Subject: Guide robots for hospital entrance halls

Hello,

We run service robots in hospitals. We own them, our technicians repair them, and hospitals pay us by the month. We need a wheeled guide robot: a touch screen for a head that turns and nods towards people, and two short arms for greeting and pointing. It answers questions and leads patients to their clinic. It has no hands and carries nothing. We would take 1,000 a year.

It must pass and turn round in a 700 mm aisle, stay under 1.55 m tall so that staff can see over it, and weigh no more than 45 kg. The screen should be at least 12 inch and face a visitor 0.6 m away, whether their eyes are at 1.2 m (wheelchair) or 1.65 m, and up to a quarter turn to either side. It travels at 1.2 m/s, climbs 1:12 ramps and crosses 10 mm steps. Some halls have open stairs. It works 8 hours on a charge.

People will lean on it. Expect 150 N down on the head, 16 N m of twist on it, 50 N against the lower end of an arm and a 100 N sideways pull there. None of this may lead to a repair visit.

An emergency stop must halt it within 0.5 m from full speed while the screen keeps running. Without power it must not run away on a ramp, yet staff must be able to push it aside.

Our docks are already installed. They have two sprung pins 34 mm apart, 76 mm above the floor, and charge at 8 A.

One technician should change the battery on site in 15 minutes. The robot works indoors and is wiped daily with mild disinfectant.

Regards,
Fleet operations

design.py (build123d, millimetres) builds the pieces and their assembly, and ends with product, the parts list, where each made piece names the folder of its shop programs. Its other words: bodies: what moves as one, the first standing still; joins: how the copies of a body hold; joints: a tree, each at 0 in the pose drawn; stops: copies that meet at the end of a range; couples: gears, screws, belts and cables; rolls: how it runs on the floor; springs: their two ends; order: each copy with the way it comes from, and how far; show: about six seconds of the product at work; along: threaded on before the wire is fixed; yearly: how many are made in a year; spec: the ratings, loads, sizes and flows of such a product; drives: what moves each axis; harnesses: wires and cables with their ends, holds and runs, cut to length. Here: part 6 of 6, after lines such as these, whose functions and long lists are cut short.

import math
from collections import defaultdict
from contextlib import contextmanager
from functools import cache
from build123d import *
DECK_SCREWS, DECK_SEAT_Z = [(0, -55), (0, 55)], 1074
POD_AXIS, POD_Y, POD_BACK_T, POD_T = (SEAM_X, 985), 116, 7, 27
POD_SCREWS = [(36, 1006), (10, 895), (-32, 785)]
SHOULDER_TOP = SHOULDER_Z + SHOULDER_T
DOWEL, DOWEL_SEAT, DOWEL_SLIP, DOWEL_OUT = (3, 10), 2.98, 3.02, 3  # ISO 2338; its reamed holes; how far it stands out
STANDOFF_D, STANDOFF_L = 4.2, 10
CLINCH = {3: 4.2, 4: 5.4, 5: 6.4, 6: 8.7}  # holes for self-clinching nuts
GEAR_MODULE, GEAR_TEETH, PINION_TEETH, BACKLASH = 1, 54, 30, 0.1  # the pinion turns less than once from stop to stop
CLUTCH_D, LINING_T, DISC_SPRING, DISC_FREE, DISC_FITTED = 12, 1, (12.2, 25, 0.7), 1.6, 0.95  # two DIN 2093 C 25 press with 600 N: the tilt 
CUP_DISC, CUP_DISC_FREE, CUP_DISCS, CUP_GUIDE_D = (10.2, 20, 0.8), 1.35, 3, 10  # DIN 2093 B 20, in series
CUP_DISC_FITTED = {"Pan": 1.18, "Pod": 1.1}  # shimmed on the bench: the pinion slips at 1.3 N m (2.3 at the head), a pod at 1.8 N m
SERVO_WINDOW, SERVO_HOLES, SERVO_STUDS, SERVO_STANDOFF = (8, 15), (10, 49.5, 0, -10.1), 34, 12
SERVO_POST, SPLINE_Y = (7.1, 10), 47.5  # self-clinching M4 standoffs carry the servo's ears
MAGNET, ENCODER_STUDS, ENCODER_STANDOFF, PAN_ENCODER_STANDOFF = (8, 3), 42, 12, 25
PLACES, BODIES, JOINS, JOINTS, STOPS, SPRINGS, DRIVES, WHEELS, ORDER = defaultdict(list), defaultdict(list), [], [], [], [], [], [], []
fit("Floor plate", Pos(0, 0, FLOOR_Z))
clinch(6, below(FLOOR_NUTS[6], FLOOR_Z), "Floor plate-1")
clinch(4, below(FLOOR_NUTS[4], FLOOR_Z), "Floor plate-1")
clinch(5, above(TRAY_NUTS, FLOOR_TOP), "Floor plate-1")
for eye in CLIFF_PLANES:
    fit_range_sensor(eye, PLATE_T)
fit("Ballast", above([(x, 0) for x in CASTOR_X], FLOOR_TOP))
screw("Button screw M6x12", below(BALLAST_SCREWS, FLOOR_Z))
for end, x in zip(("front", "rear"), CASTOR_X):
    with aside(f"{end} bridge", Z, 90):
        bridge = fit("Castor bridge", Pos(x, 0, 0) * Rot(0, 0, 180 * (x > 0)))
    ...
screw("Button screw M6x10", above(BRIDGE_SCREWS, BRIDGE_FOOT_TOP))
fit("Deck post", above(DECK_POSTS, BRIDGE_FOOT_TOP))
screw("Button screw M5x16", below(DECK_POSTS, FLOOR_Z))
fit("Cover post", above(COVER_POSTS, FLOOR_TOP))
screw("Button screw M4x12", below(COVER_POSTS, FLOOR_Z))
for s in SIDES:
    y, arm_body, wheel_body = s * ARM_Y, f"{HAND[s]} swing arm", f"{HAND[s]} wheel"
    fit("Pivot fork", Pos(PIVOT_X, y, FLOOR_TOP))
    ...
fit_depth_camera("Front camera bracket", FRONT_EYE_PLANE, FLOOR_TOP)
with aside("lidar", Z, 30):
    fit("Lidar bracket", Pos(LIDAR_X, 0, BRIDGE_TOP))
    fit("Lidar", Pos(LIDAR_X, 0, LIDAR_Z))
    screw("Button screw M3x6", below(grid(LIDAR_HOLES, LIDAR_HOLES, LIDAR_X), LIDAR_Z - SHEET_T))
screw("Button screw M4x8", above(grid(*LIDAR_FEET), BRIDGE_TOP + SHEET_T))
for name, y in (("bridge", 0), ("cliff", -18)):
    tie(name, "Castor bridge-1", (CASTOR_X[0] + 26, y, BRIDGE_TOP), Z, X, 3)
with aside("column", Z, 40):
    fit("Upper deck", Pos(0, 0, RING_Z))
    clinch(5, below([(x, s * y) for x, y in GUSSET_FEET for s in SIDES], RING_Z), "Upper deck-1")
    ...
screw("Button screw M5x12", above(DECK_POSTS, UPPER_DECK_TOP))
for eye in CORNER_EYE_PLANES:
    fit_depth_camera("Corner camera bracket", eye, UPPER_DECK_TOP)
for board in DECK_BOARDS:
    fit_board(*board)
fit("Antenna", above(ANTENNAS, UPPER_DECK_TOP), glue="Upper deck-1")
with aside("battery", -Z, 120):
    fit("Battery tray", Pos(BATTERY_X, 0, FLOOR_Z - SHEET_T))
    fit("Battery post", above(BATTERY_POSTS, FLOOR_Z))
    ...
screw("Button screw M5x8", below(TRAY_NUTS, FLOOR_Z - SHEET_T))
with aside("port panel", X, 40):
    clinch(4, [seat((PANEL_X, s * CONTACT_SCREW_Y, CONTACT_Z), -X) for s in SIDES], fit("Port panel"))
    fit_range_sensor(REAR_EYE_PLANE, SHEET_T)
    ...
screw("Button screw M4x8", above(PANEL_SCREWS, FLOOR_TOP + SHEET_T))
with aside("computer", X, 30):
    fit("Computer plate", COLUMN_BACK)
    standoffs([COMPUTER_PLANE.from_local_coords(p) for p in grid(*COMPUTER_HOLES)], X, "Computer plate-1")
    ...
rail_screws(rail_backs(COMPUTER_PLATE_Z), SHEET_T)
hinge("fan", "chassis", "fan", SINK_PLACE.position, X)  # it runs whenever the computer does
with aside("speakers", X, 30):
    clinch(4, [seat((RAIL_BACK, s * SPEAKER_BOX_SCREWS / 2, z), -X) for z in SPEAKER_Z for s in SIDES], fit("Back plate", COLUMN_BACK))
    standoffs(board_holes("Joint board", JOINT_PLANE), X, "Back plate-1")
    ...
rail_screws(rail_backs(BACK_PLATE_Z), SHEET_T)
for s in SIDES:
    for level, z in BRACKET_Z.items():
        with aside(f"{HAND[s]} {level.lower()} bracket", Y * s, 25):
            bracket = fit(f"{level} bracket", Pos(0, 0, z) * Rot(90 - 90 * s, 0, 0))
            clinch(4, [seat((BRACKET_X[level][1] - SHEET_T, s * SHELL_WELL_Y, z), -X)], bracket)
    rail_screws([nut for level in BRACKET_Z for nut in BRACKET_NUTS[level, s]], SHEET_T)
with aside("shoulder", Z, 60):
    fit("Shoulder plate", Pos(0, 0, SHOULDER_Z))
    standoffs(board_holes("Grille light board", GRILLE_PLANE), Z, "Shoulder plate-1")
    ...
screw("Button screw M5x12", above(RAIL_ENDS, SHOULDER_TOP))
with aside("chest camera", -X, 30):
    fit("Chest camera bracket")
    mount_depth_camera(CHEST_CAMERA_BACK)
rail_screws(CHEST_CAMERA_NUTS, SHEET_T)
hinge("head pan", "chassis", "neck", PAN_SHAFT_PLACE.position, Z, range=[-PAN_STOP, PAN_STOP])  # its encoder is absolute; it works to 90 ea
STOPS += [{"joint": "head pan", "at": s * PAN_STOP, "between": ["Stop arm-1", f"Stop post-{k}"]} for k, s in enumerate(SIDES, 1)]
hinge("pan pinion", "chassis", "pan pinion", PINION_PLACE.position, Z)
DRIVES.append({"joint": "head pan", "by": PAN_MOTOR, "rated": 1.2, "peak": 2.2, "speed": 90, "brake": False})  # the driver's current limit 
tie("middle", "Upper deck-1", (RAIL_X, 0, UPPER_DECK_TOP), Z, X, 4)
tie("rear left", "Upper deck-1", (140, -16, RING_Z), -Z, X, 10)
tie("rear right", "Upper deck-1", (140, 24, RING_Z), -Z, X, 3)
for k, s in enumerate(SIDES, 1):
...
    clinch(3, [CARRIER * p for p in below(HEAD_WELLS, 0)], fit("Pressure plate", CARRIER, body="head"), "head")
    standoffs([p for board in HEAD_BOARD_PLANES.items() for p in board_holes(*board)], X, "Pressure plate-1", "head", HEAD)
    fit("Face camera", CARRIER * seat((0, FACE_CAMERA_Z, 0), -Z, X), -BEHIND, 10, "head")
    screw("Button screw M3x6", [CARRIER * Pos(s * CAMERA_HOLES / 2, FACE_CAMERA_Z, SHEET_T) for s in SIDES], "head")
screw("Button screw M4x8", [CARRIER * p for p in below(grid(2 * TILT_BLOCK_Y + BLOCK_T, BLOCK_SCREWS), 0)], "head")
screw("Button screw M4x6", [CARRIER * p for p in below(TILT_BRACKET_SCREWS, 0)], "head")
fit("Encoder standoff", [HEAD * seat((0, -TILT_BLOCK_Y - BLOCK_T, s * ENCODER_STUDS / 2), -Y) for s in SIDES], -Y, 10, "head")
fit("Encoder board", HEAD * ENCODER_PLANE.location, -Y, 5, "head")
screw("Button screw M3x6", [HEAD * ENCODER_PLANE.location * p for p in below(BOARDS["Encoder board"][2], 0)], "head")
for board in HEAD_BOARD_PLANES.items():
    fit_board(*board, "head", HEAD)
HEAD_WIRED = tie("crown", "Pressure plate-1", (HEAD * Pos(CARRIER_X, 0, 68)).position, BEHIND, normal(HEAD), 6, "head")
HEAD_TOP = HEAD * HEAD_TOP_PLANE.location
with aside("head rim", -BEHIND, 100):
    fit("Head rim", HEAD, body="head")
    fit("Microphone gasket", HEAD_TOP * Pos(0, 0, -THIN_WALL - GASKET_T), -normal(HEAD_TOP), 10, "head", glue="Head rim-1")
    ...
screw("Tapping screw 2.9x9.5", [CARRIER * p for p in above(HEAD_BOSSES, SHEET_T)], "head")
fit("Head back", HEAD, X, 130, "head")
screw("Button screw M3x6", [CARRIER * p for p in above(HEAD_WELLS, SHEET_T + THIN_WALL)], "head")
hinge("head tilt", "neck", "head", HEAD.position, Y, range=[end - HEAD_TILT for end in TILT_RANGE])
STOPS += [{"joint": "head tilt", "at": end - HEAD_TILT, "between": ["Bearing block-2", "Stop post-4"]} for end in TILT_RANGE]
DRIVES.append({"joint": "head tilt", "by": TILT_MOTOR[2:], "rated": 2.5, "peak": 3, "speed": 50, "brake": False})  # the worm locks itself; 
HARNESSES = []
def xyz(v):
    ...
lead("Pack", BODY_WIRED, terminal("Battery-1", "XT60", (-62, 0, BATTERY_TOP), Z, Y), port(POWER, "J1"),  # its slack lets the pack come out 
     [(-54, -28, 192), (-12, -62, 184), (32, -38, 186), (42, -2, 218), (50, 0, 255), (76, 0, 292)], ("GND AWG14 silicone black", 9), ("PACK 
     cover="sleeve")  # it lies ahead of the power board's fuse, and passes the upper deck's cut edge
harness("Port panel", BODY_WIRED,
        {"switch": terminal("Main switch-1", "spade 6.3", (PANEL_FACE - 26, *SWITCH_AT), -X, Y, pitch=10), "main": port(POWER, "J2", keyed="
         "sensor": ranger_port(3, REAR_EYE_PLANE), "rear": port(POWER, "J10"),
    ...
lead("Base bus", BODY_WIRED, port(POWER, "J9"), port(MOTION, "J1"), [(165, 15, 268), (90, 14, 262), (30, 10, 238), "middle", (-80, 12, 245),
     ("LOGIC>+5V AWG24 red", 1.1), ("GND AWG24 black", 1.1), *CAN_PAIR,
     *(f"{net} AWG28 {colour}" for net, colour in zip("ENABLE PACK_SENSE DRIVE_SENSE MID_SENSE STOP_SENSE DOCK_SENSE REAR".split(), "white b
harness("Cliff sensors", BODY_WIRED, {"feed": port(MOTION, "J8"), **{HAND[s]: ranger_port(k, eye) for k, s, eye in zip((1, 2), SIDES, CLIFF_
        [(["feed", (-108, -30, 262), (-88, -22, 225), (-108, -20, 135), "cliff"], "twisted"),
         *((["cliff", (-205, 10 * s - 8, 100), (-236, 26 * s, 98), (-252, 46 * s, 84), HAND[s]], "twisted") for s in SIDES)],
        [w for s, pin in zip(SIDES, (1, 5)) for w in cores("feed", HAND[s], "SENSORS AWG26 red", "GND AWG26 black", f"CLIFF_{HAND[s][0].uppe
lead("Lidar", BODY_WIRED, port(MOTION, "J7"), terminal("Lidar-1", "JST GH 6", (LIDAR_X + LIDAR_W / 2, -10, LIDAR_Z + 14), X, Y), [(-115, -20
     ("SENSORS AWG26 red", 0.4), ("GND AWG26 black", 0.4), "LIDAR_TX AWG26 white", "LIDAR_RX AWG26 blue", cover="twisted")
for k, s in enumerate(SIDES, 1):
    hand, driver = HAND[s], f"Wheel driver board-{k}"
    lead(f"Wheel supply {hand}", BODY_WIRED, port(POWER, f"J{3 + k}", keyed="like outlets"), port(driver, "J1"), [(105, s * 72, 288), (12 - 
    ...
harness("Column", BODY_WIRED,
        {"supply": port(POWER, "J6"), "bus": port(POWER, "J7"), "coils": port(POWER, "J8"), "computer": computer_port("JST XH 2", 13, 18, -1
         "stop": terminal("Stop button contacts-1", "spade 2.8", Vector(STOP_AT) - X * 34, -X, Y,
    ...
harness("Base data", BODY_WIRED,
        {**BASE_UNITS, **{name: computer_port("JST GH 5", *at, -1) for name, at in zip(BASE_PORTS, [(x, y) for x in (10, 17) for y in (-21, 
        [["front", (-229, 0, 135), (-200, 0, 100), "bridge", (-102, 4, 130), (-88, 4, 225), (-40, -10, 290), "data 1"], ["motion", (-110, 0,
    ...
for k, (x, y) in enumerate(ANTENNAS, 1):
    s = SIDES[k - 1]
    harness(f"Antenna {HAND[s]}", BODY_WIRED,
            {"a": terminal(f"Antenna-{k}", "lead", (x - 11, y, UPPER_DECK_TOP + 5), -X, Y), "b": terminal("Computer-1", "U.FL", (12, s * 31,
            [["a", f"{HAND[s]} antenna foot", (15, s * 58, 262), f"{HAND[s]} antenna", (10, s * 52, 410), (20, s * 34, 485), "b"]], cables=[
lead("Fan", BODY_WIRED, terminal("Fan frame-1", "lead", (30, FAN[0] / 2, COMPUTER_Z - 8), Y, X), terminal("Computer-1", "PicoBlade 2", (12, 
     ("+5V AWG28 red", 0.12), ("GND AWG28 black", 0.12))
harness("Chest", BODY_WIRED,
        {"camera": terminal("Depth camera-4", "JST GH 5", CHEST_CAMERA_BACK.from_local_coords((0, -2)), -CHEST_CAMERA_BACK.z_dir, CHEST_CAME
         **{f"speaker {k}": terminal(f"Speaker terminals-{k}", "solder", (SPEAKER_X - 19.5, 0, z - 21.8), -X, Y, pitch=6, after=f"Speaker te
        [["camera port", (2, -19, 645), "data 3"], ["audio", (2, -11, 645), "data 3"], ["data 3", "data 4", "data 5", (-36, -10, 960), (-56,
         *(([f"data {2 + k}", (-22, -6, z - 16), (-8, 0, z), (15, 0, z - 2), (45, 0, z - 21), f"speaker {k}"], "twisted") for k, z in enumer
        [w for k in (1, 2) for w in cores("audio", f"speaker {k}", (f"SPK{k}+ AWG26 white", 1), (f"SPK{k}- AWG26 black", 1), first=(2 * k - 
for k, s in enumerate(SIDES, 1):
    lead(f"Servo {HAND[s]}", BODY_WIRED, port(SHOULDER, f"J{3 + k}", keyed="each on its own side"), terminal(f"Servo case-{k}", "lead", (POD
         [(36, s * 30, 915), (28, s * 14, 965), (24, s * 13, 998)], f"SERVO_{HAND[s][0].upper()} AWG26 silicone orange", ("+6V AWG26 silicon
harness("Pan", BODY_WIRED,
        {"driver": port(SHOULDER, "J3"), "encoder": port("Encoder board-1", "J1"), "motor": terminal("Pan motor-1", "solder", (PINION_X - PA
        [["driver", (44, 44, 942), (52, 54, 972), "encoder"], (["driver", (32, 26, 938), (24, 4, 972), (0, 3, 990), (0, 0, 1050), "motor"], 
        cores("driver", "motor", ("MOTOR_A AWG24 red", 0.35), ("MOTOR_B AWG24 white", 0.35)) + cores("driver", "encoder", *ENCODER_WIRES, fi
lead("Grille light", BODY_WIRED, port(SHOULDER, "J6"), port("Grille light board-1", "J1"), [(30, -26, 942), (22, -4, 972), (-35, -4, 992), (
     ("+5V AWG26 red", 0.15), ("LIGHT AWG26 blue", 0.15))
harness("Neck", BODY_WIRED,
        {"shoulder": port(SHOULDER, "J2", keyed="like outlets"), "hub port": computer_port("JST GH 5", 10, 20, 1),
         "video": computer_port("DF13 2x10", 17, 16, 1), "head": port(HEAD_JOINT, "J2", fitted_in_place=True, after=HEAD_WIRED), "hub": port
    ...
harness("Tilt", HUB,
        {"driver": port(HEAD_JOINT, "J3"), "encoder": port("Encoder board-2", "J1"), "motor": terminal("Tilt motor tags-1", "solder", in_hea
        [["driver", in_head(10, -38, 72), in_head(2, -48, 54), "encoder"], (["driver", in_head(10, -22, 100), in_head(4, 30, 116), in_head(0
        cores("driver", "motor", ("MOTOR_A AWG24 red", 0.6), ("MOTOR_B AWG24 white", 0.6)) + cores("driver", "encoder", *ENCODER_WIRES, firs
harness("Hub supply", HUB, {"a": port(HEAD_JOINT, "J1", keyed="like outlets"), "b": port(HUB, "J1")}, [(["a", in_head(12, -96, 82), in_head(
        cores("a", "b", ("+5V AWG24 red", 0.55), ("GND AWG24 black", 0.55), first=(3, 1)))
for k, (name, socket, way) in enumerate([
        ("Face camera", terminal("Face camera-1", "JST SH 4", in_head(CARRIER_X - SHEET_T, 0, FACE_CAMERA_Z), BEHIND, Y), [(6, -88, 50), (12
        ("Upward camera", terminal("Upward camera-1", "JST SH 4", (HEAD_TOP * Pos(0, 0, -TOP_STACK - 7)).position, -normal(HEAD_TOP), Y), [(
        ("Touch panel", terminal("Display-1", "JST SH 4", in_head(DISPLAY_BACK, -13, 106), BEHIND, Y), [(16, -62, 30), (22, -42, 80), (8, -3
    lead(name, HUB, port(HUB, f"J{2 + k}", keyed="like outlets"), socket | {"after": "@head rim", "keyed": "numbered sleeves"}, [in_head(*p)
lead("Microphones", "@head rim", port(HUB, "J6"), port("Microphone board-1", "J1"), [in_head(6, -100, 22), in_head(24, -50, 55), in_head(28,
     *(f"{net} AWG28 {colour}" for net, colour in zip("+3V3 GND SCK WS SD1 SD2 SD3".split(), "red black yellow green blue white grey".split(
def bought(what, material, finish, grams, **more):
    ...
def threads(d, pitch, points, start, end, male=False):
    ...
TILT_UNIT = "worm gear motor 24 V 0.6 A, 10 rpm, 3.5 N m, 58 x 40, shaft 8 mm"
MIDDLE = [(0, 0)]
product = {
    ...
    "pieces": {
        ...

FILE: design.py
        "Tilt motor shaft": bought(TILT_UNIT, "steel", "steel", 18),
        "Bearing 6805 outer ring": {"bought": "BEARING 6805"},
        "Bearing 6805 inner ring": {"bought": "BEARING 6805"},
        "Bearing 6802 outer ring": {"bought": "BEARING 6802"},
        "Bearing 6802 inner ring": {"bought": "BEARING 6802"},
        "Pivot bush": bought("flanged plastic bush 10 x 12 x 10", "PA6", "dark grey plastic", 0.7),
        "Circlip": bought("external circlip DIN 471 25 x 1.2", "spring steel", "blackened steel", 2, flexible=True),
        "Clutch circlip": bought("external circlip DIN 471 12 x 1", "spring steel", "blackened steel", 0.5, flexible=True),
        "Disc spring": bought(f"disc spring DIN 2093 C, 25 x 12.2 x 0.7, {DISC_FREE} free, 600 N", "spring steel", "blackened steel", 2, flexible=True),
        "Clutch lining": bought("friction washer 32 x 12.2 x 1 for a torque limiter, friction 0.35", "phenolic", "#4a3b2c plastic", 1.3),
        **{f"{drive} disc spring": bought(f"disc spring DIN 2093 B, 20 x 10.2 x 0.8, {CUP_DISC_FREE} free, {newtons} N at {CUP_DISC_FITTED[drive]}", "spring steel", "blackened steel", 1.5, flexible=True)
           for drive, newtons in (("Pan", 365), ("Pod", 505))},
        "Cup lining": bought("friction washer 20.5 x 13 x 1 for a torque limiter, friction 0.35", "phenolic", "#4a3b2c plastic", 0.4),
        "Clutch shim": bought("shim ring 10 x 16 x 0.5, steel, DIN 988", "steel", "steel", 0.5),
        "Support ring": bought("shim ring 15 x 21 x 0.5, steel, DIN 988", "steel", "steel", 0.7),
        "Bore circlip": bought("bore circlip DIN 472 21 x 1, groove 22 x 1.1", "spring steel", "blackened steel", 1, flexible=True),
        "Pod stop sleeve": bought("round spacer M5 x 10, bore 5.3, outside 10, steel", "steel", "zinc steel", 4.4),
        "Dowel": {"bought": f"ISO2338 {DOWEL[0]}x{DOWEL[1]}"},
        "E-clip": {"bought": "DIN6799 8"},
        "Encoder magnet": {"bought": "MAGNET 8x3"},  # magnetised across its diameter
        "Slot nut": bought("T-slot nut M5, slot 6, with a sprung ball", "steel", "zinc steel", 3, threads=threads(5, 0.8, MIDDLE, 1.2, -3.3)),
        "Tie mount": bought("self-adhesive cable tie mount 12 x 12", "ABS", "white plastic", 0.4),
        "Clinch standoff": {"bought": f"STANDOFF M3x{STANDOFF_L}"},
        "Clinch standoff M4": {"bought": f"STANDOFF M4x{SERVO_POST[1]}"},
        "Deck standoff": bought("hexagon standoff M4 x 60", "brass", "nickel", 16, threads=threads(4, 0.7, MIDDLE, 0, DECK_SEAT_Z - SHOULDER_TOP)),
        **{name: bought(f"hexagon standoff M3 x {length}, male and female", "brass", "nickel", round(0.21 * length, 1), threads=threads(3, 0.5, MIDDLE, length, length - 7) + threads(3, 0.5, MIDDLE, 0, -6, True))
           for name, length in (("Encoder standoff", ENCODER_STANDOFF), ("Pan encoder standoff", PAN_ENCODER_STANDOFF), ("Servo standoff", SERVO_STANDOFF))},
        "Washer M3": {"bought": "ISO7089 M3"},
        "Nut M5": {"bought": "ISO4032 M5"},
        "Lock nut M6": {"bought": "ISO7040 M6"},
        **{f"Clinch nut M{d}": {"bought": f"CLINCH M{d}"} for d in CLINCH},
        "Shim": bought("shim washer DIN 988 12 x 18 x 1.5", "steel", "steel", 1.6),
        # Machine screws come with a dry locking patch on the thread
        **{name: {"bought": f"{standard} {name.split()[-1]}"} for name in PLACES
           for kind, standard in (("Button screw", "ISO7380"), ("Cap screw", "ISO4762"), ("Tapping screw", "TAPPING"), ("Set screw", "ISO4026")) if name.startswith(kind)},
    },
    "bodies": BODIES,
    "joins": JOINS,
    "joints": JOINTS,
    "stops": STOPS,
    "springs": SPRINGS,
    "couples": [{"follows": "pan pinion", "drive": "head pan", "ratio": -GEAR_TEETH / PINION_TEETH, "between": ["Pan pinion-1", "Pan gear-1"]}],
    "drives": DRIVES,
    "rolls": {"along": [-1, 0, 0], "wheels": WHEELS},
    "harnesses": HARNESSES,
    "order": ORDER,
    "show": [
        {"move": {"head pan": 50, "head tilt": -16}, "seconds": 1.1},
        {"move": {"left pod": 45, "right pod": 45, "head tilt": 14}, "seconds": 1.1},
        {"move": {"head pan": -45, "left pod": -10, "head tilt": 0}, "seconds": 1.3},
        {"move": {"roll": 700, "head pan": 0, "left pod": 0, "right pod": 0}, "seconds": 2.5},
    ],
    "spec": {"size": [550, 515, 1355], "grams": 44000, "volts": 25.2, "watts": 59, "run_hours": 8,
             "loads": [{"on": "Head rim-1", "newtons": 150, "way": [0, 0, -1], "at": xyz(HEAD_TOP.position)},  # a visitor leans on the head,
                       {"joint": "head pan", "newton_metres": 16},  # twists it against a stop,
                       {"joint": "left pod", "newton_metres": 11},  # pushes a pod's foot against a stop,
                       {"on": "Pod back left-1", "newtons": 100, "way": [0, -1, 0], "at": [POD_SCREWS[-1][0], -POD_Y, POD_SCREWS[-1][1]]}]},  # or pulls a pod until the robot tips
}
